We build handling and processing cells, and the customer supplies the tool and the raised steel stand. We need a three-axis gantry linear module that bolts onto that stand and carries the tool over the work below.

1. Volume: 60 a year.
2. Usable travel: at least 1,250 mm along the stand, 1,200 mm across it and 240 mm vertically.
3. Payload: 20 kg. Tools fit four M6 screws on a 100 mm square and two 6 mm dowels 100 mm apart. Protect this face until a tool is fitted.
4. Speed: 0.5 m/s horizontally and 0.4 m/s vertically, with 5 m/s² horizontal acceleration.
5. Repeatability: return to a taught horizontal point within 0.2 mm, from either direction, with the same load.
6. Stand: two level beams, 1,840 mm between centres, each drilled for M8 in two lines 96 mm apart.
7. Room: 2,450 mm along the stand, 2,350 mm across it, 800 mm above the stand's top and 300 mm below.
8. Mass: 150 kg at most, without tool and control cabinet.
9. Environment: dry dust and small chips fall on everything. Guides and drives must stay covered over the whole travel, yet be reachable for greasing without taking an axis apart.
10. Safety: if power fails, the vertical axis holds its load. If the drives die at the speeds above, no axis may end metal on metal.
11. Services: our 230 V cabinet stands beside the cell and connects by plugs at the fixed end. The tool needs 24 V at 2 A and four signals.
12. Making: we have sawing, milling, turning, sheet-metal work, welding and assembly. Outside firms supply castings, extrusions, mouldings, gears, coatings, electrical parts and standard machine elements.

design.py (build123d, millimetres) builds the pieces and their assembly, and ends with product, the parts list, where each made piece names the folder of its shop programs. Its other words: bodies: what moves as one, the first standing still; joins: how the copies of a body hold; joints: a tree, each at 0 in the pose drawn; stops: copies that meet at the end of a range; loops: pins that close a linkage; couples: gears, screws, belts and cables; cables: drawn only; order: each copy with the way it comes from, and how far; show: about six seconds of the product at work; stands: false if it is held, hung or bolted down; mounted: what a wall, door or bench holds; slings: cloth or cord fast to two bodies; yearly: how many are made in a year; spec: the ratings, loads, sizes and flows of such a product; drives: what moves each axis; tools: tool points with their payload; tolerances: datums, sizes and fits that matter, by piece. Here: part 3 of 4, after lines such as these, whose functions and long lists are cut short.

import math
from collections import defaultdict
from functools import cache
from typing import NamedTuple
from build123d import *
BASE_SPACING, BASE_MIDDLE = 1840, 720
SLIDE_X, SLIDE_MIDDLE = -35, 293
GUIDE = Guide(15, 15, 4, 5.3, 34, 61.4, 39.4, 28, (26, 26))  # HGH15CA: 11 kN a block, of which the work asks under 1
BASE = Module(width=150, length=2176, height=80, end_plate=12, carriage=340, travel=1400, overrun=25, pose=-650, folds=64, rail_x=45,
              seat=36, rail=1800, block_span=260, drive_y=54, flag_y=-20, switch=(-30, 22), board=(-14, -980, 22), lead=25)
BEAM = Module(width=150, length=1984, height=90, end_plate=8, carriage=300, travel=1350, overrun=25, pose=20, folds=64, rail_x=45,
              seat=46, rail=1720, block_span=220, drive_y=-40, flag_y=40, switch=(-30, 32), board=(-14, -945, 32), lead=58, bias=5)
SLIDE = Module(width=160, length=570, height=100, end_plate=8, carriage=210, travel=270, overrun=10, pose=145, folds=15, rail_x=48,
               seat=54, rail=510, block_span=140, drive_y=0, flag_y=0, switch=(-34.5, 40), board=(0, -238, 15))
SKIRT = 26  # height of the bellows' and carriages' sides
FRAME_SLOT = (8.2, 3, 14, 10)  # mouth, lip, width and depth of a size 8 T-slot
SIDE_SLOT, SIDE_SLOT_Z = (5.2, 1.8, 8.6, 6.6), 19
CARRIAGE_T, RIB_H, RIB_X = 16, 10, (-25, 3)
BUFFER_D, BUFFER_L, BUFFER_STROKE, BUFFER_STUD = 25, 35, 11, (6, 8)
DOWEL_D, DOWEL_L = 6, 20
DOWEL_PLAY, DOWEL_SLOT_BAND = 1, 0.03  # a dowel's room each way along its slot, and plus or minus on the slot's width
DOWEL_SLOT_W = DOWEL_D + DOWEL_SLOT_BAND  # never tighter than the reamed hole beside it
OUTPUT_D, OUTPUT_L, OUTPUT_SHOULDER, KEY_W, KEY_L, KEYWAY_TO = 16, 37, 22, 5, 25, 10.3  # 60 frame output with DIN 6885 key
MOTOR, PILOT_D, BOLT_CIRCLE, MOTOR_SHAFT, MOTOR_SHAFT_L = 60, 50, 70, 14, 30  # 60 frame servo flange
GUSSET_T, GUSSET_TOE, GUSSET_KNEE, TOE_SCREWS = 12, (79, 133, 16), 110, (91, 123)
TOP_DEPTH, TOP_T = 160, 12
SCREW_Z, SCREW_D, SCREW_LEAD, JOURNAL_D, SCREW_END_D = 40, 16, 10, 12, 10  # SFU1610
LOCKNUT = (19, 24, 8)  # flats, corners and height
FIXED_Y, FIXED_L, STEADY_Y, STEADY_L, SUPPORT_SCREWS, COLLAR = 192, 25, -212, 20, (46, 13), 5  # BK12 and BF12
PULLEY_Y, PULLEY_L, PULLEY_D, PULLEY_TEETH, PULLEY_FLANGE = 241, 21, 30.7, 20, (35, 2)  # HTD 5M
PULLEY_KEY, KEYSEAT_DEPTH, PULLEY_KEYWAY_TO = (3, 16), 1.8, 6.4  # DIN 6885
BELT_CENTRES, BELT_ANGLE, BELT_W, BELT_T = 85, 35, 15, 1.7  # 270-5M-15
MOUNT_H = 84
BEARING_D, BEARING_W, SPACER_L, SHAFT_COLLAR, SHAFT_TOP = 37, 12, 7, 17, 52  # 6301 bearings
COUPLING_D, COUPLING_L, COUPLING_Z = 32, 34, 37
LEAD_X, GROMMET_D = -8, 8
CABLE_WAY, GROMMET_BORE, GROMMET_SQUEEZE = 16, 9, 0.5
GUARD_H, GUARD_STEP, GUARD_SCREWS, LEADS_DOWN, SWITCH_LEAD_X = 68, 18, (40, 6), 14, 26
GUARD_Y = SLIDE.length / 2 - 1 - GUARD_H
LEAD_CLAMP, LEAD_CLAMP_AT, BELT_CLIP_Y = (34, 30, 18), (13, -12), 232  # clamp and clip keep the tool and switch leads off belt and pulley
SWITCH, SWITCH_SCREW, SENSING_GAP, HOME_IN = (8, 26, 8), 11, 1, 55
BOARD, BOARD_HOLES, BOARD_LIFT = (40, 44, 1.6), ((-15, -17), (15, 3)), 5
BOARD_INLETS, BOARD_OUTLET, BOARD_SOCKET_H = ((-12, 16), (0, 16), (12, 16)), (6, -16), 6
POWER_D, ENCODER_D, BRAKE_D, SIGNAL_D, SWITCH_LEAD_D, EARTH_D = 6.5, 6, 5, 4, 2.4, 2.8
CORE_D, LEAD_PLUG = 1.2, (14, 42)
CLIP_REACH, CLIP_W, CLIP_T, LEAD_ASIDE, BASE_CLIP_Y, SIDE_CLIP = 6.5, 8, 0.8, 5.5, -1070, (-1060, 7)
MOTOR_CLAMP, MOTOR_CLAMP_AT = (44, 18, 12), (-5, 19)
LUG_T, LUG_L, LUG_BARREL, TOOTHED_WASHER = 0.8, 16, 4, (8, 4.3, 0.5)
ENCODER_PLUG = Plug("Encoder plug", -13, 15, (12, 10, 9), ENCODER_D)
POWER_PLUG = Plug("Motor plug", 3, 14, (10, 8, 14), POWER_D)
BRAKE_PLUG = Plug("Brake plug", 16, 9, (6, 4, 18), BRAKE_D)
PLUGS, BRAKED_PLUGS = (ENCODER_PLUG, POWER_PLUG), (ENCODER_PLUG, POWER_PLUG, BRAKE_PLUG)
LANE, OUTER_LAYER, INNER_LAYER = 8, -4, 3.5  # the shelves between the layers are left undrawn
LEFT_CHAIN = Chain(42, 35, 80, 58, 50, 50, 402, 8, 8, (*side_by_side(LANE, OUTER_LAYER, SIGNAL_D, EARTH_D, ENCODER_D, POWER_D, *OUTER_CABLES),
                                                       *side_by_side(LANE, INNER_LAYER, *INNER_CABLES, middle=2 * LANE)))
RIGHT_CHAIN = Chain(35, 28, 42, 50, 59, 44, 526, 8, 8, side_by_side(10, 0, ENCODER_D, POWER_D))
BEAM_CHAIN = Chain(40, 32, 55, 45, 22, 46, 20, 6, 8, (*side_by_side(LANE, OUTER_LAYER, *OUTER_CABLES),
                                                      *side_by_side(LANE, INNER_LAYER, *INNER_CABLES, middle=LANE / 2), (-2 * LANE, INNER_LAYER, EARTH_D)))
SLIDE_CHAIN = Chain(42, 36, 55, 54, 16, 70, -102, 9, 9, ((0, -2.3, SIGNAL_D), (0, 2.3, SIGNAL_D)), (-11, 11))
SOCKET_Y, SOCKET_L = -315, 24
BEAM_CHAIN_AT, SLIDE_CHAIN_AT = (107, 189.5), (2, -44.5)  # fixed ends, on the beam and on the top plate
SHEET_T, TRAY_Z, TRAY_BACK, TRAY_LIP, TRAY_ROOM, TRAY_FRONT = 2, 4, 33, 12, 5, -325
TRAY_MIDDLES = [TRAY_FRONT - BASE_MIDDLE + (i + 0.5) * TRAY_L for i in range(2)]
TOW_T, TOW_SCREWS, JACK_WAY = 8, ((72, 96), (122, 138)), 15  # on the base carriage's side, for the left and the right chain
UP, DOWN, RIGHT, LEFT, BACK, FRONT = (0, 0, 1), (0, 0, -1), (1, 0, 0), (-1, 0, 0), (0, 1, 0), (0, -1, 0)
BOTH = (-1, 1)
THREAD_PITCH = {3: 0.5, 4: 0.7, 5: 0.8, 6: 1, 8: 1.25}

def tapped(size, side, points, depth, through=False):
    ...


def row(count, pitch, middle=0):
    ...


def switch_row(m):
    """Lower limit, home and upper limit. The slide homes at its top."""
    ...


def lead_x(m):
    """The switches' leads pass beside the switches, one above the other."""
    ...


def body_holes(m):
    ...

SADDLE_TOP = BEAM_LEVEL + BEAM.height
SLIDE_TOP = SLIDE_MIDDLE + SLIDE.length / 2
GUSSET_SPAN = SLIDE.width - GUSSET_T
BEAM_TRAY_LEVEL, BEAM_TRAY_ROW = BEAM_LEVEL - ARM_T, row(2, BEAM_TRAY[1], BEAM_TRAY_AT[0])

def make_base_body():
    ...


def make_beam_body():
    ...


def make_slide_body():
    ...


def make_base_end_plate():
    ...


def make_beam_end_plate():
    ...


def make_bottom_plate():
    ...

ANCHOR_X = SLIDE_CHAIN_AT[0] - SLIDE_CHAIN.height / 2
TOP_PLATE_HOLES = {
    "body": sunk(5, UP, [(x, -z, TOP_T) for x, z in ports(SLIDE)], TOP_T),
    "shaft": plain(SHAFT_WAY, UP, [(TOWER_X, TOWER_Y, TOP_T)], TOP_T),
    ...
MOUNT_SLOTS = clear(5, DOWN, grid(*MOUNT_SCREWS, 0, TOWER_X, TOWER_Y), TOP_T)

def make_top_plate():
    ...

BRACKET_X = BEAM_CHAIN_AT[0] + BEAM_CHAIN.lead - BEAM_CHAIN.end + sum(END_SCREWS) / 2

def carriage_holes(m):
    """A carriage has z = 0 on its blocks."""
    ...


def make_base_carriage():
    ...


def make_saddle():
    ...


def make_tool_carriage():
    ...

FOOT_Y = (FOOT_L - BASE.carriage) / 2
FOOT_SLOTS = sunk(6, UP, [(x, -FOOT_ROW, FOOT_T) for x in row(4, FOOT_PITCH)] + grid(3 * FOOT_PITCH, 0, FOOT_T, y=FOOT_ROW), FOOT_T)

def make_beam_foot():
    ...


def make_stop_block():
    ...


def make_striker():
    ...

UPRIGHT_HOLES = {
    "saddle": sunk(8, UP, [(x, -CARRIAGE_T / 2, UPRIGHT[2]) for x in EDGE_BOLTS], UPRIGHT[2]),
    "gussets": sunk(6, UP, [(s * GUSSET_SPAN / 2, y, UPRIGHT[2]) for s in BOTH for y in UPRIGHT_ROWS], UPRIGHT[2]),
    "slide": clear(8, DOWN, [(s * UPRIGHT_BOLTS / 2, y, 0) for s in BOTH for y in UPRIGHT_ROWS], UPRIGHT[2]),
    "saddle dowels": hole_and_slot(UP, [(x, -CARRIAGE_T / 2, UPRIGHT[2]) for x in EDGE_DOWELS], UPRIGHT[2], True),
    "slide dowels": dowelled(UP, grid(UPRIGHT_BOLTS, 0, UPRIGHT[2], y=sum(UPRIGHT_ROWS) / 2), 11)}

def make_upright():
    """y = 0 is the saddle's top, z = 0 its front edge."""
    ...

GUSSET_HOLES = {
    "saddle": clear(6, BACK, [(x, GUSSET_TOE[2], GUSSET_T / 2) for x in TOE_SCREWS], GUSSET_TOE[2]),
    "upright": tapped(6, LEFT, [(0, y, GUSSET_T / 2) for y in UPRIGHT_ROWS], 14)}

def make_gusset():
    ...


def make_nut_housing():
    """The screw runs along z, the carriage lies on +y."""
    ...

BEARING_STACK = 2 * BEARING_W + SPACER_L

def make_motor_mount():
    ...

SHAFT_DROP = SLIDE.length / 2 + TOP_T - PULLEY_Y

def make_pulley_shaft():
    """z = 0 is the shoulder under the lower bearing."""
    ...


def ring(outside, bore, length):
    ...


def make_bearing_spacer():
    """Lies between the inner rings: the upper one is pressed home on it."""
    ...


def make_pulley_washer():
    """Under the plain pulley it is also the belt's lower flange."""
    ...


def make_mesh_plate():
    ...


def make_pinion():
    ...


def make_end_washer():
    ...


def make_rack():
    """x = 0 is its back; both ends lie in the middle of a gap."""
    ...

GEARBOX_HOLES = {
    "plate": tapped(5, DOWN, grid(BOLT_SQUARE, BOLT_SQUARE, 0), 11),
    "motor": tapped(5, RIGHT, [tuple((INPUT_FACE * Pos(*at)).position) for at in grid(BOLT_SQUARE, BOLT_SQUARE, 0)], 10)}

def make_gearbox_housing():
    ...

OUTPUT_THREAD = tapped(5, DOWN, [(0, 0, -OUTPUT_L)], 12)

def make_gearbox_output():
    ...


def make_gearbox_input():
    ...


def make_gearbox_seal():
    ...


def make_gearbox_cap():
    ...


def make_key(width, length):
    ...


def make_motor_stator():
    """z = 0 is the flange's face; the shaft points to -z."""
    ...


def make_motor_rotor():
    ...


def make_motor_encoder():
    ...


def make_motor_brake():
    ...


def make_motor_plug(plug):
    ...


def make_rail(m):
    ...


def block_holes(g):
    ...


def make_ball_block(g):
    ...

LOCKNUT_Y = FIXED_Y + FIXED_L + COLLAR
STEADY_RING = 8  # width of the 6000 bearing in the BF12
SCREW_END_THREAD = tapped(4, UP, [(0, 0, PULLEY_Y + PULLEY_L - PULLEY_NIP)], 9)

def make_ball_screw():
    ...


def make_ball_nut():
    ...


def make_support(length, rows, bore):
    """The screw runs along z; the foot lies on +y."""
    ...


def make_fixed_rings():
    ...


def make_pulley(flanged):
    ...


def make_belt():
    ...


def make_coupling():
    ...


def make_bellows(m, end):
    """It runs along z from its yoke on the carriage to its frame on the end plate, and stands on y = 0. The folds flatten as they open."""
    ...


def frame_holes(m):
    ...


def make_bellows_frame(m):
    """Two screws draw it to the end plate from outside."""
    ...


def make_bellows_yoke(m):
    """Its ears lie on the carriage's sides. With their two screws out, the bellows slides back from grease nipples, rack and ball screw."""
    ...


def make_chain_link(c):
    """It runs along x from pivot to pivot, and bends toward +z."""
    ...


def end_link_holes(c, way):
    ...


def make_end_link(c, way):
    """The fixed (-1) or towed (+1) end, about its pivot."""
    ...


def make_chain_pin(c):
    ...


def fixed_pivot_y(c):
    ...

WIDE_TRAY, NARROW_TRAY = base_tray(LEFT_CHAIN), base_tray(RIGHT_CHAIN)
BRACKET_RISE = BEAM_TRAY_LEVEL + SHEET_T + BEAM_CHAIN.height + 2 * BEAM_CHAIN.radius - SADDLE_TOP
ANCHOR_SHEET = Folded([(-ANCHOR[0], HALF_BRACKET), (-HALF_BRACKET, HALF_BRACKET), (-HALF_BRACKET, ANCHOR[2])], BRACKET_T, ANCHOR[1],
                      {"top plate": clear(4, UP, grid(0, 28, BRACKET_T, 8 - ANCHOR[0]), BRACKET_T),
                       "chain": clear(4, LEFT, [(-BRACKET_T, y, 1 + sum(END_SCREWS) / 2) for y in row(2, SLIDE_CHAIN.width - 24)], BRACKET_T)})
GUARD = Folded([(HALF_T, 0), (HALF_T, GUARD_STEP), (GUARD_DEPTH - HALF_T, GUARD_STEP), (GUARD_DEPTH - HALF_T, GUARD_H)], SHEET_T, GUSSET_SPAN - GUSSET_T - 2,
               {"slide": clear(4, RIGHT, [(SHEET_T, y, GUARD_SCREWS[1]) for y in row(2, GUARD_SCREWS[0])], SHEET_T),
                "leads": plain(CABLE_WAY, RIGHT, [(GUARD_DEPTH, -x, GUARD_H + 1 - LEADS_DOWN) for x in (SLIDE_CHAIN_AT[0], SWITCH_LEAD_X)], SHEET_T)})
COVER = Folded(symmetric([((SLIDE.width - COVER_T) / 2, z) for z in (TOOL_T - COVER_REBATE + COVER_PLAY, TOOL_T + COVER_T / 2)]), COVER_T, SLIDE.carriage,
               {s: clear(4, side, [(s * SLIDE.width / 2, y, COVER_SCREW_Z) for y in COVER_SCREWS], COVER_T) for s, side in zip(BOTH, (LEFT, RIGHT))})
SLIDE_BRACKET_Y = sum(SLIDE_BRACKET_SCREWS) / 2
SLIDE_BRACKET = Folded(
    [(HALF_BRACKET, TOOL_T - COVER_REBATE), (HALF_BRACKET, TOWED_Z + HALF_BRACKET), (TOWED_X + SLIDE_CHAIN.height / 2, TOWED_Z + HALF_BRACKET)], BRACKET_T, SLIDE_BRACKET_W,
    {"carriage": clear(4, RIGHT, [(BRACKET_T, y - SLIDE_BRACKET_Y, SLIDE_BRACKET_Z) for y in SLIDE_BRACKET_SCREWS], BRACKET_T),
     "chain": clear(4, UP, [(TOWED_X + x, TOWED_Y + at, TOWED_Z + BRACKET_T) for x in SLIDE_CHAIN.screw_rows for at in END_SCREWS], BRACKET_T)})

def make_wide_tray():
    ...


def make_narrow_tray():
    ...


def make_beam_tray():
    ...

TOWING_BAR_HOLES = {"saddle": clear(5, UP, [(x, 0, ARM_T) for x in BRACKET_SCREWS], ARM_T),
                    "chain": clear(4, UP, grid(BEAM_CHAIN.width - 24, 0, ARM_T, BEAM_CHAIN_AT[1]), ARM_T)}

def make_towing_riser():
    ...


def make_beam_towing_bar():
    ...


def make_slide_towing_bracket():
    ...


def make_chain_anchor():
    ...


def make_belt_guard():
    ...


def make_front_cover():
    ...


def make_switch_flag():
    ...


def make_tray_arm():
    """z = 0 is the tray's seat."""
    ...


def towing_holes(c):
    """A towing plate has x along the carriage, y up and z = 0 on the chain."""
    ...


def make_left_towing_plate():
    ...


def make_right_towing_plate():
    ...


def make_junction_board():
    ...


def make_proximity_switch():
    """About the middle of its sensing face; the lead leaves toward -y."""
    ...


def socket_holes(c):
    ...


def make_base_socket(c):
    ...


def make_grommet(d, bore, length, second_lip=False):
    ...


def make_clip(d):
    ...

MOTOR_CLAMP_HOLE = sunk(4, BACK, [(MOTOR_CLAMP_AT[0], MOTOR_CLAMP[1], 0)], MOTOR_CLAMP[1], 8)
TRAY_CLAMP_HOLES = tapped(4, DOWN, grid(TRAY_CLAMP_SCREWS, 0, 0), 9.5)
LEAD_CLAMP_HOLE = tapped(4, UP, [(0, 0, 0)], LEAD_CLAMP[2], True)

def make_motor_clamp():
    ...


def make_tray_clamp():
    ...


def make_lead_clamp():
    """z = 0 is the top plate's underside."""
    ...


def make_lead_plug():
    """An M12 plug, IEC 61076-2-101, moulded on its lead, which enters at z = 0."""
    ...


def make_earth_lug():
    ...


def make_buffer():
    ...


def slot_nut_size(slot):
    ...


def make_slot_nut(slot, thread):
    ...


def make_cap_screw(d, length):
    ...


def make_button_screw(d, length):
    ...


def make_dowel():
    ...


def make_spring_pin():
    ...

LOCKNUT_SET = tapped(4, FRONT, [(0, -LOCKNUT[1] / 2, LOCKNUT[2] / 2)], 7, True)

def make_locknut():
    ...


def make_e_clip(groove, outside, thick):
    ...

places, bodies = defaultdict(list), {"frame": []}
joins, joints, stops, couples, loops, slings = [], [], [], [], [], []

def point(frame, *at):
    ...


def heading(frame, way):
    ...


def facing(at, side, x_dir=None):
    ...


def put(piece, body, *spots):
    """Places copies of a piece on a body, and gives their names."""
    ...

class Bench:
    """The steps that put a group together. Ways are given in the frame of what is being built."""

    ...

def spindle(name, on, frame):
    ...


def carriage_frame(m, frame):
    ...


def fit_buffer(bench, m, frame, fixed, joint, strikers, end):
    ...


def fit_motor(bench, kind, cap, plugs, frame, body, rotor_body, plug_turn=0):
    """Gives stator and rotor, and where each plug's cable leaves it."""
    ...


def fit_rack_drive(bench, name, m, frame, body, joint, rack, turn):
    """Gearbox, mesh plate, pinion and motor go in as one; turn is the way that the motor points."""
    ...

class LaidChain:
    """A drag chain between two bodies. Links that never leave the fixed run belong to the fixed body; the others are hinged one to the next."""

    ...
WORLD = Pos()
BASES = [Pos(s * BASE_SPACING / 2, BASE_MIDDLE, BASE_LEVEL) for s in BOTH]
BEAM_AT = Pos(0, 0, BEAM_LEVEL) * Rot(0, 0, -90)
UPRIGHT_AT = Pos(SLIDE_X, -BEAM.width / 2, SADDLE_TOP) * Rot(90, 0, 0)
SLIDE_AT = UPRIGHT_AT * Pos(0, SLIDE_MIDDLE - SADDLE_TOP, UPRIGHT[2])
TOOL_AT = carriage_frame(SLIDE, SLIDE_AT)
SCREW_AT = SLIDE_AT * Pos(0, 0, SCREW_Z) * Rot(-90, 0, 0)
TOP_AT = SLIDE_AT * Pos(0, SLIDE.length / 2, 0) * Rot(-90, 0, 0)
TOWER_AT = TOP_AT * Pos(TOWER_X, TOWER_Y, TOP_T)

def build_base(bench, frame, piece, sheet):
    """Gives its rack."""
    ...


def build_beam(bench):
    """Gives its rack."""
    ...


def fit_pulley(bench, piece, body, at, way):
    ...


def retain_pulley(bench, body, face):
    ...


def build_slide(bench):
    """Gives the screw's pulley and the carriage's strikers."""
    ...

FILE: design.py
def build_head(bench, strikers):
    """Top plate, motor mount and pulley shaft. Gives the shaft and its pulley."""
    def bearing(z):
        at = TOWER_AT * Pos(0, 0, z)
        _, inner = group.bring(put("Bearing outer ring", "saddle", at) + put("Bearing inner ring", "Z rotor", at), at, UP, 70)
        joins.append([inner, shaft, "press"])  # on a ground m5 seat, between shoulder and clip

    group = Bench("pulley shaft")
    shaft, = group.fit("Pulley shaft", "Z rotor", TOWER_AT * Rot(0, 0, 180))
    bearing(0)
    group.fit("Bearing spacer", "Z rotor", TOWER_AT * Pos(0, 0, BEARING_W))
    bearing(BEARING_W + SPACER_L)
    group.fit("E-clip 10", "Z rotor", TOWER_AT * Pos(0, 0, BEARING_STACK + 0.05), way=LEFT, travel=30)
    group.fit("Motor mount", "saddle", TOWER_AT)
    top = Bench("top plate")
    plate, = top.fit("Top plate", "saddle", TOP_AT)
    fit_buffer(top, SLIDE, SLIDE_AT, "saddle", "Z", strikers, 1)
    bench.take(top, TOP_AT)
    bench.screw("Cap screw M5x16", "saddle", TOP_AT, TOP_PLATE_HOLES["body"])
    bench.screw("Cap screw M4x10", "saddle", TOP_AT, TOP_PLATE_HOLES["bellows"])
    grommet, = bench.fit("Top grommet", "saddle", TOP_AT, [facing((*SLIDE_CHAIN_AT, TOP_T), DOWN)])
    joins.append([grommet, plate, "press"])
    bench.take(group, TOWER_AT)
    bench.screw("Washer M5", "saddle", TOP_AT, MOUNT_SLOTS)
    bench.screw("Cap screw M5x20", "saddle", TOP_AT, MOUNT_SLOTS, 1)
    return shaft, fit_pulley(bench, "Plain pulley", "Z rotor", TOWER_AT * Pos(0, 0, -SHAFT_DROP) * Rot(0, 0, 180), DOWN)


def fit_belt_guard(bench):
    at, group = SLIDE_AT * facing((0, GUARD_Y, 0), BACK, DOWN), Bench("belt guard")
    guard, = group.fit("Belt guard", "saddle", at)
    joins.extend([name, guard, "press"] for name in group.fit("Wide grommet", "saddle", at, [facing(p, LEFT) for p in GUARD.holes["leads"].points], RIGHT, 20))  # buttoned in between two lips
    bench.take(group, at, RIGHT)
    bench.screw("Button screw M4x8", "saddle", at, GUARD.holes["slide"], travel=80)


def fit_upright(bench):
    bench.dowel("Saddle-1", "saddle", carriage_frame(BEAM, BEAM_AT), carriage_holes(BEAM)["dowels"])
    upright, = bench.fit("Upright", "saddle", UPRIGHT_AT)
    bench.screw("Cap screw M8x20", "saddle", UPRIGHT_AT, UPRIGHT_HOLES["saddle"])
    for s in BOTH:
        at = UPRIGHT_AT * facing((s * GUSSET_SPAN / 2 - GUSSET_T / 2, 0, 0), RIGHT, DOWN)
        bench.fit("Gusset", "saddle", at, way=BACK)
        bench.screw("Cap screw M6x25", "saddle", at, GUSSET_HOLES["saddle"])
    bench.screw("Cap screw M6x20", "saddle", UPRIGHT_AT, UPRIGHT_HOLES["gussets"])
    bench.dowel(upright, "saddle", UPRIGHT_AT, UPRIGHT_HOLES["slide dowels"])


def fit_base_chain(bench, name, c, base, sheet):
    tray = base * Pos(-BASE.width / 2, TRAY_MIDDLES[0], TRAY_Z)
    floor = base * Pos(-BASE.width / 2 - TOW_T - c.width / 2, -BASE_MIDDLE, TRAY_Z + SHEET_T)
    chain = LaidChain(name, c, BASE, floor * facing((0, fixed_pivot_y(c), c.height / 2), UP, BACK), "frame", "beam")
    plate = carriage_frame(BASE, base) * facing((-BASE.width / 2 - TOW_T, 0, 0), RIGHT, BACK)
    bench.fit(f"{name} towing plate", "beam", plate, way=DOWN, travel=30)
    bench.screw("Cap screw M5x16", "beam", plate, towing_holes(c)["carriage"])
    chain.lay(bench)
    bench.screw("Button screw M4x10", "frame", tray, sheet.holes["chain"])
    bench.screw("Cap screw M4x16", "beam", plate, towing_holes(c)["chain"], travel=25)
    bench.fit(f"{name} base socket", "frame", floor * Pos(0, SOCKET_Y + SOCKET_L / 2, 0))
    bench.screw("Button screw M4x10", "frame", tray, sheet.holes["socket"])
    return chain

def fit_beam_chain(bench):
    chain = LaidChain("Beam", BEAM_CHAIN, BEAM, Pos(*BEAM_CHAIN_AT, BEAM_TRAY_LEVEL + SHEET_T + BEAM_CHAIN.height / 2), "beam", "saddle")
    chain.lay(bench)
    bench.screw("Button screw M4x10", "beam", chain.frame, end_link_holes(BEAM_CHAIN, -1)["floor"], SHEET_T)
    at = Pos(BRACKET_X, 0, SADDLE_TOP) * Rot(0, 0, 90)
    bar = at * Pos(0, 0, BRACKET_RISE)
    bench.fit("Towing riser", "saddle", at)
    bench.fit("Beam towing bar", "saddle", bar)
    bench.screw("Cap screw M5x40", "saddle", bar, TOWING_BAR_HOLES["saddle"])
    bench.screw("Cap screw M4x16", "saddle", bar, TOWING_BAR_HOLES["chain"])
    return chain


def fit_slide_chain(bench):
    bracket, anchor = TOOL_AT * Pos(SLIDE.width / 2, SLIDE_BRACKET_Y, 0), TOP_AT * Pos(ANCHOR_X, SLIDE_CHAIN_AT[1], TOP_T)
    bench.fit("Slide towing bracket", "tool", bracket, way=RIGHT)
    bench.screw("Button screw M4x10", "tool", bracket, SLIDE_BRACKET.holes["carriage"])
    bench.fit("Chain anchor", "saddle", anchor)
    bench.screw("Button screw M4x12", "saddle", anchor, ANCHOR_SHEET.holes["top plate"])
    chain = LaidChain("Slide", SLIDE_CHAIN, SLIDE, TOP_AT * facing((*SLIDE_CHAIN_AT, TOP_T + 1 + SLIDE_CHAIN.end), RIGHT, UP), "saddle", "tool")
    chain.lay(bench)
    bench.screw("Button screw M4x12", "saddle", anchor, ANCHOR_SHEET.holes["chain"])
    bench.screw("Button screw M4x10", "tool", bracket, SLIDE_BRACKET.holes["chain"])
    bench.screw("Button screw M4x8", "saddle", chain.frame, end_link_holes(SLIDE_CHAIN, -1)[1])  # they hold the end link's front cheek, drawn as one with it
    return chain


gantry, right_base, beam, slide = Bench(), Bench("right base"), Bench("beam module"), Bench("slide module")
left_rack = build_base(gantry, BASES[0], "Wide tray", WIDE_TRAY)
gantry.dowel("Base carriage-1", "beam", carriage_frame(BASE, BASES[0]), carriage_holes(BASE)["dowels"])
right_rack = build_base(right_base, BASES[1], "Narrow tray", NARROW_TRAY)
right_base.fit("Cable clip", "frame", BASES[1] * facing((BASE.width / 2, *SIDE_CLIP), RIGHT, UP))
right_base.screw("Cap screw M3x6", "frame", BASES[1], body_holes(BASE)["side clip"], CLIP_T)
gantry.take(right_base, WORLD)
beam_rack = build_beam(beam)
gantry.take(beam, WORLD)
for base in BASES:
    gantry.screw("Cap screw M6x16", "beam", carriage_frame(BASE, base) * Pos(0, FOOT_Y, CARRIAGE_T), FOOT_SLOTS, travel=120)
left_chain = fit_base_chain(gantry, "Left", LEFT_CHAIN, BASES[0], WIDE_TRAY)
right_chain = fit_base_chain(gantry, "Right", RIGHT_CHAIN, BASES[1], NARROW_TRAY)
left_motor, left_plugs = fit_rack_drive(gantry, "X left", BASE, BASES[0], "beam", "X", left_rack, 0)
_, right_plugs = fit_rack_drive(gantry, "X right", BASE, BASES[1], "beam", "X", right_rack, 180)
fit_upright(gantry)
screw_pulley, tool_strikers = build_slide(slide)
pulley_shaft, motor_pulley = build_head(slide, tool_strikers)
belt = put("Belt", "saddle", SCREW_AT * Pos(0, 0, PULLEY_Y + (PULLEY_L - BELT_W) / 2) * Rot(0, 0, 90 - BELT_ANGLE))
slide.lay(belt, "threaded")  # over the screw's flanged pulley, then onto the motor's plain one
retain_pulley(slide, "Z rotor", TOWER_AT * Pos(0, 0, -SHAFT_DROP) * Rot(180, 0, 0))
slide.fit("Lead clamp", "saddle", TOP_AT * Pos(*LEAD_CLAMP_AT), way=BACK)
slide.screw("Cap screw M4x25", "saddle", TOP_AT, TOP_PLATE_HOLES["lead clamp"])
fit_belt_guard(slide)
coupling, = slide.fit("Coupling", "Z rotor", TOWER_AT * Pos(0, 0, COUPLING_Z))
z_motor, z_plugs = fit_motor(slide, "Brake motor", "Motor brake and encoder", BRAKED_PLUGS, TOWER_AT * Pos(0, 0, MOUNT_H), "saddle", "Z rotor", 180)
joins += [[coupling, pulley_shaft, "clamp"], [coupling, z_motor[1], "clamp"]]
spindle("Z rotor", "saddle", TOWER_AT)
couples.append({"follows": "Z rotor", "drive": "Z screw", "between": [motor_pulley, screw_pulley], "belt": belt[0]})
slide.fit("Motor cable clamp", "saddle", TOWER_AT * Pos(0, MOTOR / 2, MOTOR_CLAMP_AT[1]), way=BACK)
slide.screw("Cap screw M4x16", "saddle", TOWER_AT * Pos(0, MOTOR / 2, MOTOR_CLAMP_AT[1]), MOTOR_CLAMP_HOLE)
gantry.take(slide, SLIDE_AT)
gantry.screw("Cap screw M8x30", "saddle", UPRIGHT_AT, UPRIGHT_HOLES["slide"])
y_motor, y_plugs = fit_rack_drive(gantry, "Y", BEAM, BEAM_AT, "saddle", "Y", beam_rack, 180)
beam_chain = fit_beam_chain(gantry)
slide_chain = fit_slide_chain(gantry)
gantry.fit("Front cover", "tool", TOOL_AT)
for cover_holes in COVER.holes.values():
    gantry.screw("Button screw M4x8", "tool", TOOL_AT, cover_holes)


# ---------------------------------------------------------------- cables

COIL_AT, COIL_RADII, COIL_TURNS = (-30, -92), (19, 35), 12


def route(body, corners, radius, frame=WORLD):
    """Points and directions along straight runs with rounded corners."""
    at = [Vector(*point(frame, *c)) for c in corners]
    runs = [b - a for a, b in zip(at, at[1:])]
    way = [(at[0], runs[0])]
    for here, a, b in zip(at[1:], runs, runs[1:]):
        room = [run.length * (0.95 if run is runs[0] or run is runs[-1] else 0.49) for run in (a, b)]
        back = min(max(radius * math.tan(math.radians(a.get_angle(b)) / 2), 3), *room)
        way += [(here - a.normalized() * back, a), (here + b.normalized() * back, b)]
    way.append((at[-1], runs[-1]))
    return [[body, [round(v, 2) for v in p], [round(v, 4) for v in d.normalized()]] for p, d in way]


def cable(d, *stretches):
    """Stretches that follow each other share their end points."""
    return {"d": d, "finish": "black rubber", "through": [*stretches[0], *[p for s in stretches[1:] for p in s[1:]]]}


def from_socket(chain, i):
    across, high, _ = chain.c.lanes[i]
    return [[chain.fixed, point(chain.frame, -chain.c.end - 1, across, high), heading(chain.frame, RIGHT)], *chain.lane(i)]


def onward(stretch, corners, d):
    body, start, _ = stretch[-1]
    return route(body, [start, *corners], 3.2 * d)


def into(plug, run):
    return [point(plug, 0, 0, run), point(plug, 0, 0, 0)]


def end_in_plug(lead):
    body, at, way = lead["through"][-1]
    gantry.fit("Lead plug", body, facing(at, way), travel=10)
    return lead


def base_motor_cables():
    cables, edge = [], (BASE.width - BASE_SPACING) / 2
    for i, plug, run in zip((2, 3), PLUGS, (24, 33)):  # behind the left gearbox, down past the carriage's edge and round into the plugs
        y, (x, _, z) = BEAM_CHAIN_AT[1] + (i - 5.5) * LANE, point(left_plugs[plug], 0, 0, run)
        stretch, corners = out_of_left_chain(i, y)
        corners += [(edge + 5, y, corners[-1][2]), (edge + 35, y, z), (edge + 72, y + 18, z), (x, y + 18, z)]
        cables.append(cable(plug.cable, stretch, onward(stretch, [*corners, *into(left_plugs[plug], run)], plug.cable)))
    for i, plug, dip, run in zip((0, 1), PLUGS, (13, 5), (33, 24)):  # down behind the beam tray and back under it
        stretch = from_socket(right_chain, i)
        (x, pivot, z), (turn, _, low) = stretch[-1][1], point(right_plugs[plug], 0, 0, run)
        corners = [(x, pivot - 41, z), (x, pivot - 41, low - dip), (turn, pivot - 41, low - dip)]
        cables.append(cable(plug.cable, stretch, onward(stretch, [*corners, *into(right_plugs[plug], run)], plug.cable)))
    return cables


def out_of_left_chain(i, y):
    """Down out of the towed end, back under it, and off along the beam at y, in its layer."""
    stretch, high = from_socket(left_chain, i), LEFT_CHAIN.lanes[i][1]
    (x, pivot, z), deck = stretch[-1][1], beam_chain.frame.position.Z + high
    turn = pivot - 46 + high
    return stretch, [(x, turn, z), (x, turn, deck), (x, y, deck)]


def to_saddle(i):
    """From the left socket through the left chain, the tray's clamps and lane i of the beam chain."""
    along = beam_chain.lane(i)
    stretch, corners = out_of_left_chain(4 + i, along[0][1][1])
    return [stretch, onward(stretch, [*corners, along[0][1]], BEAM_CHAIN.lanes[i][2]), along]


def saddle_cables():
    def up_behind_slide(place, way):
        x, y, z = way[-1][-1][1]
        x -= BEAM_CHAIN.end + 16 + LANE * place
        return [(x, y, z), (x, 90, z), (x, 90, SLIDE_TOP - 50)]

    cables, under_top = [], SLIDE_TOP - LEADS_DOWN
    for lane, (i, side) in enumerate(zip((7, 6), BOTH)):  # the tool's two leads
        way, hanging, high = to_saddle(i), slide_chain.lane(lane), SLIDE_CHAIN.lanes[lane][1]
        x, y, z = hanging[0][1]
        way.append(onward(way[-1], [*up_behind_slide(i - 2, way), (x, -5, under_top), (x, y, under_top), (x, y, z)], SIGNAL_D))
        ends = [point(slide_chain.towed, SLIDE_CHAIN.end + down, 0, out) for down, out in ((0, high), (25, 11 * side - 9), (55, 6 * side - 10), (75, 8 * side - 11))]
        cables.append(cable(SIGNAL_D, *way, hanging, onward(hanging, ends, SIGNAL_D)))
    end_in_plug(cables[0])
    _, (x, y, z), _ = cables[1]["through"][-1]  # the signal lead is stripped for the tool's terminals
    cables += [cable(CORE_D, route("tool", [(x + 0.1 * fan, y, z), (x + 0.2 * fan - 1, y, z - 12), (x + fan - 3, y, z - 38)], 10)) for fan in row(4, 7)]
    way = to_saddle(5)  # the slide's switches: through a clip under the belt, on the ledge past the supports, and through three clips between them
    ledge, level, (x, y, z) = -SLIDE.switch[0] + 1, SLIDE.switch[1] + CLIP_T + SIGNAL_D / 2, board_socket(SLIDE, BOARD_OUTLET)
    inside = [(SWITCH_LEAD_X, under_top - SLIDE_MIDDLE, depth) for depth in (-80, level + 3)]
    inside += [(-lead_x(SLIDE), BELT_CLIP_Y - s * (CLIP_W + 0.5), level) for s in BOTH]
    inside += [(ledge, FIXED_Y + FIXED_L - 1.5, level), (ledge, FIXED_Y - 5, level), (-lead_x(SLIDE), FIXED_Y - 30, level),
               (-lead_x(SLIDE), STEADY_Y + 48, level), (ledge, STEADY_Y + 25, level), (ledge, y, level), (x, y, level + 5), (x, y, z)]
    cables.append(cable(SIGNAL_D, *way, onward(way[-1], [*up_behind_slide(3, way), *[point(SLIDE_AT, *c) for c in inside]], SIGNAL_D)))
    for place, (i, plug) in enumerate(((4, BRAKE_PLUG), (0, POWER_PLUG), (1, ENCODER_PLUG))):
        way = to_saddle(i)
        cables.append(cable(plug.cable, *way, onward(way[-1], [*up_behind_slide(place, way), *into(z_plugs[plug], 210)], plug.cable)))
    for i, plug, run in ((2, POWER_PLUG, 24), (3, ENCODER_PLUG, 33)):
        way = to_saddle(i)
        (x, y, z), turn = way[-1][-1][1], point(y_plugs[plug], 0, 0, run)
        cables.append(cable(plug.cable, *way, onward(way[-1], [(x - 50, y, z), (x - 74, turn[1], z), (x - 101, *turn[1:]), *into(y_plugs[plug], run)], plug.cable)))
    return cables


def earth_cables():
    """From each socket to its tray and base, through the left chain to the beam, and through the beam chain to the saddle."""
    left, right, beam_in, beam_out, on_saddle = ([point(at, LUG_L + run, 0, LUG_BARREL / 2) for run in (20, 0)] for at in places["Earth lug"])
    ways = []
    for _, (x, y, z) in (left, right):
        ways.append([route("frame", [(x + SHEET_T + LUG_BARREL / 2 - TOW_T, y - 36, z - 5), (x, y - 24, z), (x, y, z)], 3.2 * EARTH_D)])
    stretch = from_socket(left_chain, 1)
    (x, _, z), (_, y, low) = stretch[-1][1], beam_in[1]
    ways.append([stretch, onward(stretch, [(x, y, z), (x, y, low), beam_in[1]], EARTH_D)])
    along = beam_chain.lane(-1)
    (x, behind, _), (_, y, z), high = beam_out[0], along[0][1], along[-1][1][2]
    ways.append([route("beam", [*beam_out[::-1], (x, behind + 40, z), (x, y, z), along[0][1]], 3.2 * EARTH_D), along,
                 onward(along, [(on_saddle[0][0], y, high), on_saddle[1]], EARTH_D)])
    return [cable(EARTH_D, *way) | {"finish": "#5f8a2a plastic"} for way in ways]


def board_socket(m, at):
    return m.board[0] + at[0], m.board[1] + at[1], m.board[2] + BOARD_LIFT + BOARD[2] + BOARD_SOCKET_H  # the lead's keyed PH plug is left undrawn


def lead_way(m):
    """From the board's outlet out through the near end plate; in a base, through a clip that takes a pull."""
    x, y, z = board_socket(m, BOARD_OUTLET)
    outside, clipped = (LEAD_X, -m.length / 2 - m.end_plate - 15, m.lead), m.switch[1] + CLIP_T + SIGNAL_D / 2
    if m is BEAM:
        return [(x, y, z), (x, y, m.lead), outside]
    return [(x, y, z), (x, y, z + 14), (x, y - 26, z + 14), (LEAD_X, BASE_CLIP_Y + 14, clipped), (LEAD_X, BASE_CLIP_Y - 8, clipped), outside]


def switch_cables():
    cables = []
    for m, frame, body in ((BASE, BASES[0], "frame"), (BASE, BASES[1], "frame"), (BEAM, BEAM_AT, "beam"), (SLIDE, SLIDE_AT, "saddle")):
        for i, (at, inlet) in enumerate(zip(switch_row(m), BOARD_INLETS)):
            (x, z), tail, end = m.switch, at + 5 - SWITCH[1], board_socket(m, inlet)
            aside, lying = lead_x(m) if i else x, z + CLIP_T + SWITCH_LEAD_D * max(i - 0.5, 0.5)
            corners = [(x, tail, z + 3), (x, tail - 7, z + 3), (aside, tail - 22, lying)]
            if m is SLIDE:  # back onto the ledge to pass the lower support
                ledge = x - 3.6 + 2.6 * i
                corners = [*corners, (aside, STEADY_Y + 33, lying)] if i else corners[:2]
                corners += [(ledge, STEADY_Y + STEADY_L + 1, lying), (ledge, STEADY_Y - 17 + 6 * i, lying), (end[0], end[1], lying + 4 * i), end]
            else:
                corners += [(aside, end[1] + 43, lying), (end[0], end[1] + 17, end[2] + 9), (end[0], end[1], end[2] + 9), end]
            cables.append(cable(SWITCH_LEAD_D, route(body, corners, 8, frame)))
    front = -BASE.length / 2 - BASE.end_plate - 15
    coil = []
    for k in range(4 * COIL_TURNS + 1):
        a, layer = k * math.pi / 2, k / (4 * COIL_TURNS)
        r = COIL_RADII[0] + (COIL_RADII[1] - COIL_RADII[0]) * (1 - abs(3 * layer % 2 - 1))
        coil.append(["frame", point(BASES[0], COIL_AT[0] + r * math.cos(a), front - 4 + 14 * layer, COIL_AT[1] - r * math.sin(a)), [-round(math.sin(a)), 0, -round(math.cos(a))]])
    start = (COIL_AT[0] + COIL_RADII[0], front - 4)
    hanging = [(COIL_AT[0] - 5, front, -15), (COIL_AT[0] - 3, front - 6, -50), (*start, COIL_AT[1] + 14), (*start, COIL_AT[1])]
    face = front + 15
    tail = [["frame", point(BASES[0], *at), list(way)] for at, way in (((COIL_AT[0], face, COIL_AT[1] - COIL_RADII[1]), LEFT), ((COIL_AT[0] - COIL_RADII[1], face, COIL_AT[1]), UP),
                                                                      ((COIL_AT[0] - 10, face + 5, COIL_AT[1] + COIL_RADII[1]), UP))]
    cables.append(end_in_plug(cable(SIGNAL_D, route("frame", [*lead_way(BASE), *hanging], 13, BASES[0]), coil + tail)))
    side, y, z = BASE.width / 2 + CLIP_T + SIGNAL_D / 2, SIDE_CLIP[0], SIDE_CLIP[1] + CLIP_REACH
    round_corner = [(30, front + 6, 12), (side + 2, front + 2, 8), (side, y - 12, z), (side, y + 10, z), (side + 5, y + 28, z), (side + 5, y + 36, z)]  # clipped to the outer side
    cables.append(end_in_plug(cable(SIGNAL_D, route("frame", [*lead_way(BASE), *round_corner], 13, BASES[1]))))
    stretch = from_socket(left_chain, 0)
    (x, pivot, z), inside = stretch[-1][1], [point(BEAM_AT, *c) for c in lead_way(BEAM)[::-1]]
    cables.append(cable(SIGNAL_D, stretch, onward(stretch, [(x, pivot - 65, z), (inside[0][0], 45, inside[0][2]), *inside], SIGNAL_D)))
    return cables


harness = base_motor_cables() + saddle_cables() + switch_cables() + earth_cables()


# ---------------------------------------------------------------- show

def work_cycle(*stations):
    steps, here = [], (0, 0, 0)
    for there in stations:
        count = math.ceil(max(abs(b - a) for a, b in zip(here, there)) / 45)
        for k in range(1, count + 1):
            x, y, z = (a + (b - a) * k / count for a, b in zip(here, there))
            move = {"X": x, "Y": y, "Z": z, **left_chain.rolled(x), **right_chain.rolled(x), **beam_chain.rolled(y), **slide_chain.rolled(z)}
            steps.append({"move": move, "seconds": 0.08, "steady": True})
        here = there
    return steps


# ---------------------------------------------------------------- pieces

def made(name, material, finish):
    return {name: {"folder": name.lower().replace(" ", "_"), "material": material, "finish": finish}}


def threads(*groups):
    return [{"male": False, "d": g.d, "pitch": THREAD_PITCH[g.d], "from": list(p), "to": [a - b * g.depth for a, b in zip(p, g.side)]} for g in groups for p in g.points]


def bought(name, what, material, finish, grams=None, tapped_holes=(), **more):
    entry = {"bought": what, "material": material, "finish": finish, **more}
    if grams:
        entry["grams"] = grams
    if tapped_holes:
        entry["threads"] = threads(*tapped_holes)
    return {name: entry}


def piece_list():
    pieces, steel, alloy, bright, plastic = {}, "bearing steel 100Cr6", "aluminium 6061-T6", "aluminium", "black plastic"
    for name in ("Base body", "Beam body", "Slide body"):
        pieces |= made(name, "aluminium 6063-T6", bright)
    for name in ("Base end plate", "Beam end plate", "Top plate", "Base carriage", "Saddle", "Tool carriage", "Beam foot", "Stop block", "Upright", "Gusset",
                 "Nut housing", "Motor mount", "Striker", "Tray arm", "Left towing plate", "Right towing plate", "Bearing spacer", "Towing riser", "Beam towing bar"):
        pieces |= made(name, alloy, bright)
    pieces |= made("Bottom plate", alloy, "black anodised aluminium") | made("Junction board", "FR4", "green plastic")
    for name in ("Wide tray", "Narrow tray", "Beam tray", "Belt guard"):
        pieces |= made(name, "aluminium 5052-H32", bright)
    pieces |= made("Switch flag", "steel DC01", "zinc steel") | made("Chain anchor", "structural steel S355", "zinc steel")
    pieces |= made("Slide towing bracket", "structural steel S355", "black paint") | made("Front cover", "stainless steel 304", "#6b6b69 stainless steel")
    for name in ("Mesh plate", "End washer", "Pulley washer"):
        pieces |= made(name, "steel C45", "blackened steel")
    pieces |= made("Pinion", "case-hardening steel 16MnCr5", "blackened steel") | made("Pulley shaft", "steel C45", "blackened steel")

    guide = f"profile rail linear guide HGH{GUIDE.rail_w}CA"
    for name, m in (("Base", BASE), ("Beam", BEAM), ("Slide", SLIDE)):
        pieces |= bought(f"{name} rail", guide, steel, "steel", round(1.45 * m.rail))
    pieces |= bought("Ball block 15", guide, steel, "steel", 180, [block_holes(GUIDE)])
    pieces |= bought("Rack", "rack module 2, 20 x 20, 240 teeth, induction-hardened and ground", "steel C45", "steel")
    gearbox = "right-angle planetary gearbox, 60 frame, 10:1, 40 N m rated, 72 N m peak, 1500 N lasting radial load, 8 arcmin"
    pieces |= bought("Gearbox housing", gearbox, alloy, bright, 1150, GEARBOX_HOLES.values()) | bought("Gearbox seal", gearbox, "rubber NBR", "black rubber", 15)
    pieces |= bought("Gearbox output", gearbox, "alloy steel 42CrMo4", "steel", 420, [OUTPUT_THREAD]) | bought("Gearbox input", gearbox, "alloy steel 42CrMo4", "steel", 140)
    pieces |= bought("Gearbox cap", gearbox, alloy, bright)
    servo = "AC servo motor 60 frame, 400 W, 200 V, 2.8 A, 1.27 N m, 3000 rpm, with "
    for kind, cap, what, grams in (("Motor", "Motor encoder", servo + "17 bit encoder", 150), ("Brake motor", "Motor brake and encoder", servo + "24 V spring brake 1.3 N m and multi-turn encoder", 600)):
        pieces |= bought(f"{kind} stator", what, alloy, bright, 800) | bought(f"{kind} rotor", what, "steel C45", "steel", 350) | bought(cap, what, "PA6-GF30", plastic, grams)
    screw = "ball screw SFU1610, grade C7, with flanged nut and machined ends"
    locknut = {"male": True, "d": JOURNAL_D, "pitch": 1, "from": [0, 0, PULLEY_Y], "to": [0, 0, LOCKNUT_Y - 2]}
    pieces |= bought("Ball screw", screw, steel, "steel", threads=[locknut, *threads(SCREW_END_THREAD)]) | bought("Ball nut", screw, steel, "steel")
    for name, inner, what in (("Fixed support", "Fixed support rings", "bearing unit BK12 with paired angular-contact ball bearings"),
                              ("Steady support", "Steady support ring", "bearing unit BF12 with deep-groove ball bearing")):
        pieces |= bought(name, what, "steel C45", "blackened steel") | bought(inner, what, steel, "steel")
    inside = {"male": False, "d": JOURNAL_D, "pitch": 1, "from": [0, 0, 0], "to": [0, 0, LOCKNUT[2]]}
    pieces |= bought("Locknut", "square locknut RN12, M12 x 1, tapped for a set screw", "steel C45", "blackened steel", threads=[inside, *threads(LOCKNUT_SET)])
    for name, kind in (("Flanged pulley", "flanged"), ("Plain pulley", "plain")):
        pieces |= bought(name, f"{kind} timing pulley HTD 5M, 20 teeth, for a belt of 15, bore 10 with keyway", alloy, bright)
    pieces |= bought("Belt", "timing belt HTD 270-5M-15", "rubber CR", "black rubber")
    pieces |= bought("Coupling", "disc coupling 32 x 34 with clamp hubs, bores 12 and 14", alloy, bright)
    pieces |= bought("Key", "parallel key DIN 6885 A 5 x 5 x 25", "steel C45", "steel")
    pieces |= bought("Pulley key", "parallel key DIN 6885 A 3 x 3 x 16", "steel C45", "steel")
    pieces |= bought("Spring pin", "slotted pin ISO 8752 6 x 30", "spring steel", "blackened steel")
    stud = {"male": True, "d": BUFFER_STUD[0], "pitch": THREAD_PITCH[BUFFER_STUD[0]], "from": [0, 0, 0], "to": [0, 0, -BUFFER_STUD[1]]}
    pieces |= bought("Buffer", "polyurethane buffer 25 x 35, 90 Shore A, 15 J and 2.7 kN at 11 mm, on a steel stud M6", "TPU", "black rubber", threads=[stud])
    for kind, m, names in (("Bellows", BASE, ("Front base", "Rear base", "Left beam", "Right beam")), ("Slide bellows", SLIDE, ("Lower slide", "Upper slide"))):
        what = f"pleated bellows of coated polyester cloth, {m.width} x {SKIRT}, {m.folds} folds, with PVC stiffeners and steel end frames"
        for name in names:
            pieces |= bought(f"{name} bellows", what, "fabric", "#26272b plastic", 4 * m.folds)
        pieces |= bought(f"{kind} yoke", what, "steel DC01", "black paint") | bought(f"{kind} frame", what, "steel DC01", "black paint", None, [frame_holes(m)])
    for name, c in (("Left", LEFT_CHAIN), ("Right", RIGHT_CHAIN), ("Beam", BEAM_CHAIN), ("Slide", SLIDE_CHAIN)):
        what = f"drag chain {c.width} x {c.height}, pitch {c.pitch}, R{c.radius}"
        pieces |= bought(f"{name} chain link", what, "PA6-GF30", plastic) | bought(f"{name} chain pin", what, "acetal (POM)", "#e2cf3c plastic")
        for end, way in (("fixed", -1), ("towed", 1)):
            pieces |= bought(f"{name} chain {end} end", what, "PA6-GF30", plastic, None, end_link_holes(c, way).values())
    for name, c, poles in (("Left", LEFT_CHAIN, 50), ("Right", RIGHT_CHAIN, 12)):
        pieces |= bought(f"{name} base socket", f"keyed rectangular connector socket, {poles} poles and earth, 250 V 10 A", "PA6-GF30 V0", plastic, None, [socket_holes(c)])
    for plug, what in zip(BRAKED_PLUGS, ("encoder plug, 9 poles, shielded, 30 V 1 A", "power plug, 4 poles, 250 V 10 A", "brake plug, 2 poles, 30 V 3 A")):
        pieces |= bought(plug.piece, f"keyed servo motor {what}", "PA6-GF30 V0", plastic)
    pieces |= bought("Lead plug", "moulded cable plug M12, A-coded, 5 poles, 60 V 4 A", "PA6-GF30", plastic)
    for name, size in (("Grommet", "8 x 4 x 8"), ("Top grommet", "16 x 9 x 12"), ("Wide grommet", "16 x 9, groove 2")):
        pieces |= bought(name, f"split cable grommet {size}", "rubber NBR", "black rubber")
    pieces |= bought("Lead clip", "nylon P-clip 4.8, M3", "PA6", plastic) | bought("Cable clip", "nylon P-clip 4, M3", "PA6", plastic)
    pieces |= bought("Motor cable clamp", "cable clamp for three cables 5 to 6.5, M4", "PA6", plastic)
    pieces |= bought("Lead clamp", "cable clamp for three cables 4, with M4 nut", "PA6", plastic, None, [LEAD_CLAMP_HOLE])
    pieces |= bought("Tray cable clamp", "strain relief clamp for eight cables", "PA6", plastic, None, [TRAY_CLAMP_HOLES])
    pieces |= bought("Earth lug", "serrated earth ring terminal M4, 1.5 mm2", "copper", "zinc steel")
    pieces |= bought("Toothed washer M4", "toothed lock washer DIN 6798 A 4.3", "spring steel", "zinc steel")
    pieces |= bought("Proximity switch", "inductive proximity sensor 8 x 8 x 26, range 2.5 mm, NPN, 10 to 30 V, 10 mA, IP67", "PBT-GF30", plastic, 8)
    pieces |= bought("Board spacer", "nylon spacer 6 x 3.2 x 5", "PA6", "white plastic")
    for slot, d in ((SIDE_SLOT, 5), (FRAME_SLOT, 6)):
        pieces |= bought(f"Slot nut M{d}", f"T-slot nut M{d}", "mild steel S235", "zinc steel", None, [tapped(d, DOWN, [(0, 0, 0)], slot_nut_size(slot)[2], True)])
    standards = {"Dowel": f"ISO2338 {DOWEL_D}x{DOWEL_L}", "Washer M5": "ISO7089 M5", "Nut M5": "ISO4032 M5",
                 "E-clip 8": "DIN6799 8", "E-clip 10": "DIN6799 10", "Bearing inner ring": "BEARING 6301", "Bearing outer ring": "BEARING 6301"}
    pieces |= {name: {"bought": what} for name, what in standards.items()}
    for kind, standard in (("Cap screw", "ISO4762"), ("Button screw", "ISO7380"), ("Set screw", "ISO4026")):
        pieces |= {name: {"bought": name.replace(kind, standard), "finish": "zinc steel"} for name in places if name.startswith(kind)}
    return pieces


def slot_widths(holes):
    """The width of each dowel slot, held by the places of its two flanks."""
    flanks = []
    for g in holes.values():
        if g.slot:
            mouth = facing(g.slot, g.side, Vector(g.slot) - Vector(g.points[0]))
            flanks += [{"at": point(mouth, 0, s * DOWEL_SLOT_W / 2, -g.depth / 2), "place": DOWEL_SLOT_BAND / 2} for s in BOTH]
    return {"features": flanks}


def copies(name, piece):
    return [place * piece for place in places[name]]


if __name__ == "__main__":
    assembly = Compound(children=[
        *copies("Base body", make_base_body()),  # Base body
        *copies("Beam body", make_beam_body()),  # Beam body
        *copies("Slide body", make_slide_body()),  # Slide body
        *copies("Base end plate", make_base_end_plate()),  # Base end plate
        *copies("Beam end plate", make_beam_end_plate()),  # Beam end plate
        *copies("Bottom plate", make_bottom_plate()),  # Bottom plate
        *copies("Top plate", make_top_plate()),  # Top plate
        *copies("Base carriage", make_base_carriage()),  # Base carriage
        *copies("Saddle", make_saddle()),  # Saddle
        *copies("Tool carriage", make_tool_carriage()),  # Tool carriage
        *copies("Beam foot", make_beam_foot()),  # Beam foot
        *copies("Stop block", make_stop_block()),  # Stop block
        *copies("Upright", make_upright()),  # Upright
        *copies("Gusset", make_gusset()),  # Gusset
        *copies("Nut housing", make_nut_housing()),  # Nut housing
        *copies("Motor mount", make_motor_mount()),  # Motor mount
        *copies("Pulley shaft", make_pulley_shaft()),  # Pulley shaft
        *copies("Bearing spacer", make_bearing_spacer()),  # Bearing spacer
        *copies("Mesh plate", make_mesh_plate()),  # Mesh plate
        *copies("Striker", make_striker()),  # Striker
        *copies("Pinion", make_pinion()),  # Pinion
        *copies("End washer", make_end_washer()),  # End washer
        *copies("Pulley washer", make_pulley_washer()),  # Pulley washer
        *copies("Wide tray", make_wide_tray()),  # Wide tray
        *copies("Narrow tray", make_narrow_tray()),  # Narrow tray
        *copies("Beam tray", make_beam_tray()),  # Beam tray
        *copies("Tray arm", make_tray_arm()),  # Tray arm
        *copies("Left towing plate", make_left_towing_plate()),  # Left towing plate
        *copies("Right towing plate", make_right_towing_plate()),  # Right towing plate
        *copies("Towing riser", make_towing_riser()),  # Towing riser
        *copies("Beam towing bar", make_beam_towing_bar()),  # Beam towing bar
        *copies("Slide towing bracket", make_slide_towing_bracket()),  # Slide towing bracket
        *copies("Chain anchor", make_chain_anchor()),  # Chain anchor
        *copies("Belt guard", make_belt_guard()),  # Belt guard
        *copies("Front cover", make_front_cover()),  # Front cover
        *copies("Switch flag", make_switch_flag()),  # Switch flag
        *copies("Junction board", make_junction_board()),  # Junction board
        *copies("Base rail", make_rail(BASE)),  # Base rail
        *copies("Beam rail", make_rail(BEAM)),  # Beam rail
        *copies("Slide rail", make_rail(SLIDE)),  # Slide rail
        *copies("Ball block 15", make_ball_block(GUIDE)),  # Ball block 15
        *copies("Rack", make_rack()),  # Rack
        *copies("Gearbox housing", make_gearbox_housing()),  # Gearbox housing
        *copies("Gearbox output", make_gearbox_output()),  # Gearbox output
        *copies("Gearbox input", make_gearbox_input()),  # Gearbox input
        *copies("Gearbox seal", make_gearbox_seal()),  # Gearbox seal
        *copies("Gearbox cap", make_gearbox_cap()),  # Gearbox cap
        *copies("Key", make_key(KEY_W, KEY_L)),  # Key
        *copies("Pulley key", make_key(*PULLEY_KEY)),  # Pulley key
        *copies("Motor stator", make_motor_stator()),  # Motor stator
        *copies("Motor rotor", make_motor_rotor()),  # Motor rotor
        *copies("Motor encoder", make_motor_encoder()),  # Motor encoder
        *copies("Brake motor stator", make_motor_stator()),  # Brake motor stator
        *copies("Brake motor rotor", make_motor_rotor()),  # Brake motor rotor
        *copies("Motor brake and encoder", make_motor_brake()),  # Motor brake and encoder

        *copies("Motor plug", make_motor_plug(POWER_PLUG)),  # Motor plug
        *copies("Encoder plug", make_motor_plug(ENCODER_PLUG)),  # Encoder plug
        *copies("Brake plug", make_motor_plug(BRAKE_PLUG)),  # Brake plug
        *copies("Lead plug", make_lead_plug()),  # Lead plug
        *copies("Ball screw", make_ball_screw()),  # Ball screw
        *copies("Ball nut", make_ball_nut()),  # Ball nut
        *copies("Fixed support", make_support(FIXED_L, SUPPORT_SCREWS[1], 20)),  # Fixed support
        *copies("Fixed support rings", make_fixed_rings()),  # Fixed support rings
        *copies("Steady support", make_support(STEADY_L, 0, 17)),  # Steady support
        *copies("Steady support ring", ring(16.94, SCREW_END_D, STEADY_RING)),  # Steady support ring
        *copies("Locknut", make_locknut()),  # Locknut
        *copies("Flanged pulley", make_pulley(True)),  # Flanged pulley
        *copies("Plain pulley", make_pulley(False)),  # Plain pulley
        *copies("Belt", make_belt()),  # Belt
        *copies("Coupling", make_coupling()),  # Coupling
        *copies("Bearing outer ring", ring(BEARING_D, 20.1, BEARING_W)),  # Bearing outer ring
        *copies("Bearing inner ring", ring(20, JOURNAL_D, BEARING_W)),  # Bearing inner ring
        *copies("E-clip 8", make_e_clip(8, 16, 1)),  # E-clip 8
        *copies("E-clip 10", make_e_clip(10, 20, 1.2)),  # E-clip 10
        *copies("Front base bellows", make_bellows(BASE, -1)),  # Front base bellows
        *copies("Rear base bellows", make_bellows(BASE, 1)),  # Rear base bellows
        *copies("Left beam bellows", make_bellows(BEAM, -1)),  # Left beam bellows
        *copies("Right beam bellows", make_bellows(BEAM, 1)),  # Right beam bellows
        *copies("Lower slide bellows", make_bellows(SLIDE, -1)),  # Lower slide bellows
        *copies("Upper slide bellows", make_bellows(SLIDE, 1)),  # Upper slide bellows
        *copies("Bellows yoke", make_bellows_yoke(BASE)),  # Bellows yoke
        *copies("Bellows frame", make_bellows_frame(BASE)),  # Bellows frame
        *copies("Slide bellows yoke", make_bellows_yoke(SLIDE)),  # Slide bellows yoke
        *copies("Slide bellows frame", make_bellows_frame(SLIDE)),  # Slide bellows frame
        *copies("Left chain link", make_chain_link(LEFT_CHAIN)),  # Left chain link
        *copies("Left chain pin", make_chain_pin(LEFT_CHAIN)),  # Left chain pin
        *copies("Left chain fixed end", make_end_link(LEFT_CHAIN, -1)),  # Left chain fixed end
        *copies("Left chain towed end", make_end_link(LEFT_CHAIN, 1)),  # Left chain towed end
        *copies("Right chain link", make_chain_link(RIGHT_CHAIN)),  # Right chain link
        *copies("Right chain pin", make_chain_pin(RIGHT_CHAIN)),  # Right chain pin
        *copies("Right chain fixed end", make_end_link(RIGHT_CHAIN, -1)),  # Right chain fixed end
        *copies("Right chain towed end", make_end_link(RIGHT_CHAIN, 1)),  # Right chain towed end
        *copies("Beam chain link", make_chain_link(BEAM_CHAIN)),  # Beam chain link
        *copies("Beam chain pin", make_chain_pin(BEAM_CHAIN)),  # Beam chain pin
        *copies("Beam chain fixed end", make_end_link(BEAM_CHAIN, -1)),  # Beam chain fixed end
        *copies("Beam chain towed end", make_end_link(BEAM_CHAIN, 1)),  # Beam chain towed end
        *copies("Slide chain link", make_chain_link(SLIDE_CHAIN)),  # Slide chain link
        *copies("Slide chain pin", make_chain_pin(SLIDE_CHAIN)),  # Slide chain pin
        *copies("Slide chain fixed end", make_end_link(SLIDE_CHAIN, -1)),  # Slide chain fixed end
        *copies("Slide chain towed end", make_end_link(SLIDE_CHAIN, 1)),  # Slide chain towed end
        *copies("Left base socket", make_base_socket(LEFT_CHAIN)),  # Left base socket
        *copies("Right base socket", make_base_socket(RIGHT_CHAIN)),  # Right base socket
        *copies("Proximity switch", make_proximity_switch()),  # Proximity switch
        *copies("Grommet", make_grommet(GROMMET_D, SIGNAL_D, BEAM.end_plate)),  # Grommet
        *copies("Wide grommet", make_grommet(CABLE_WAY, GROMMET_BORE, SHEET_T, True)),  # Wide grommet
        *copies("Top grommet", make_grommet(CABLE_WAY, GROMMET_BORE, TOP_T)),  # Top grommet
        *copies("Lead clip", make_clip(2 * SWITCH_LEAD_D)),  # Lead clip
        *copies("Cable clip", make_clip(SIGNAL_D)),  # Cable clip
        *copies("Motor cable clamp", make_motor_clamp()),  # Motor cable clamp
        *copies("Lead clamp", make_lead_clamp()),  # Lead clamp
        *copies("Tray cable clamp", make_tray_clamp()),  # Tray cable clamp
        *copies("Earth lug", make_earth_lug()),  # Earth lug
        *copies("Buffer", make_buffer()),  # Buffer
        *copies("Dowel", make_dowel()),  # Dowel
        *copies("Spring pin", make_spring_pin()),  # Spring pin
        *copies("Board spacer", ring(6, 3.2, BOARD_LIFT)),  # Board spacer
        *copies("Washer M5", ring(10, 5.3, 1)),  # Washer M5
        *copies("Toothed washer M4", ring(*TOOTHED_WASHER)),  # Toothed washer M4
        *copies("Slot nut M5", make_slot_nut(SIDE_SLOT, 5)),  # Slot nut M5
        *copies("Slot nut M6", make_slot_nut(FRAME_SLOT, 6)),  # Slot nut M6
        *copies("Button screw M4x8", make_button_screw(4, 8)),  # Button screw M4x8
        *copies("Button screw M4x10", make_button_screw(4, 10)),  # Button screw M4x10
        *copies("Button screw M4x12", make_button_screw(4, 12)),  # Button screw M4x12
        *copies("Button screw M5x8", make_button_screw(5, 8)),  # Button screw M5x8
        *copies("Button screw M5x12", make_button_screw(5, 12)),  # Button screw M5x12
        *copies("Cap screw M3x6", make_cap_screw(3, 6)),  # Cap screw M3x6
        *copies("Cap screw M3x8", make_cap_screw(3, 8)),  # Cap screw M3x8
        *copies("Cap screw M3x12", make_cap_screw(3, 12)),  # Cap screw M3x12
        *copies("Cap screw M4x6", make_cap_screw(4, 6)),  # Cap screw M4x6
        *copies("Cap screw M4x10", make_cap_screw(4, 10)),  # Cap screw M4x10
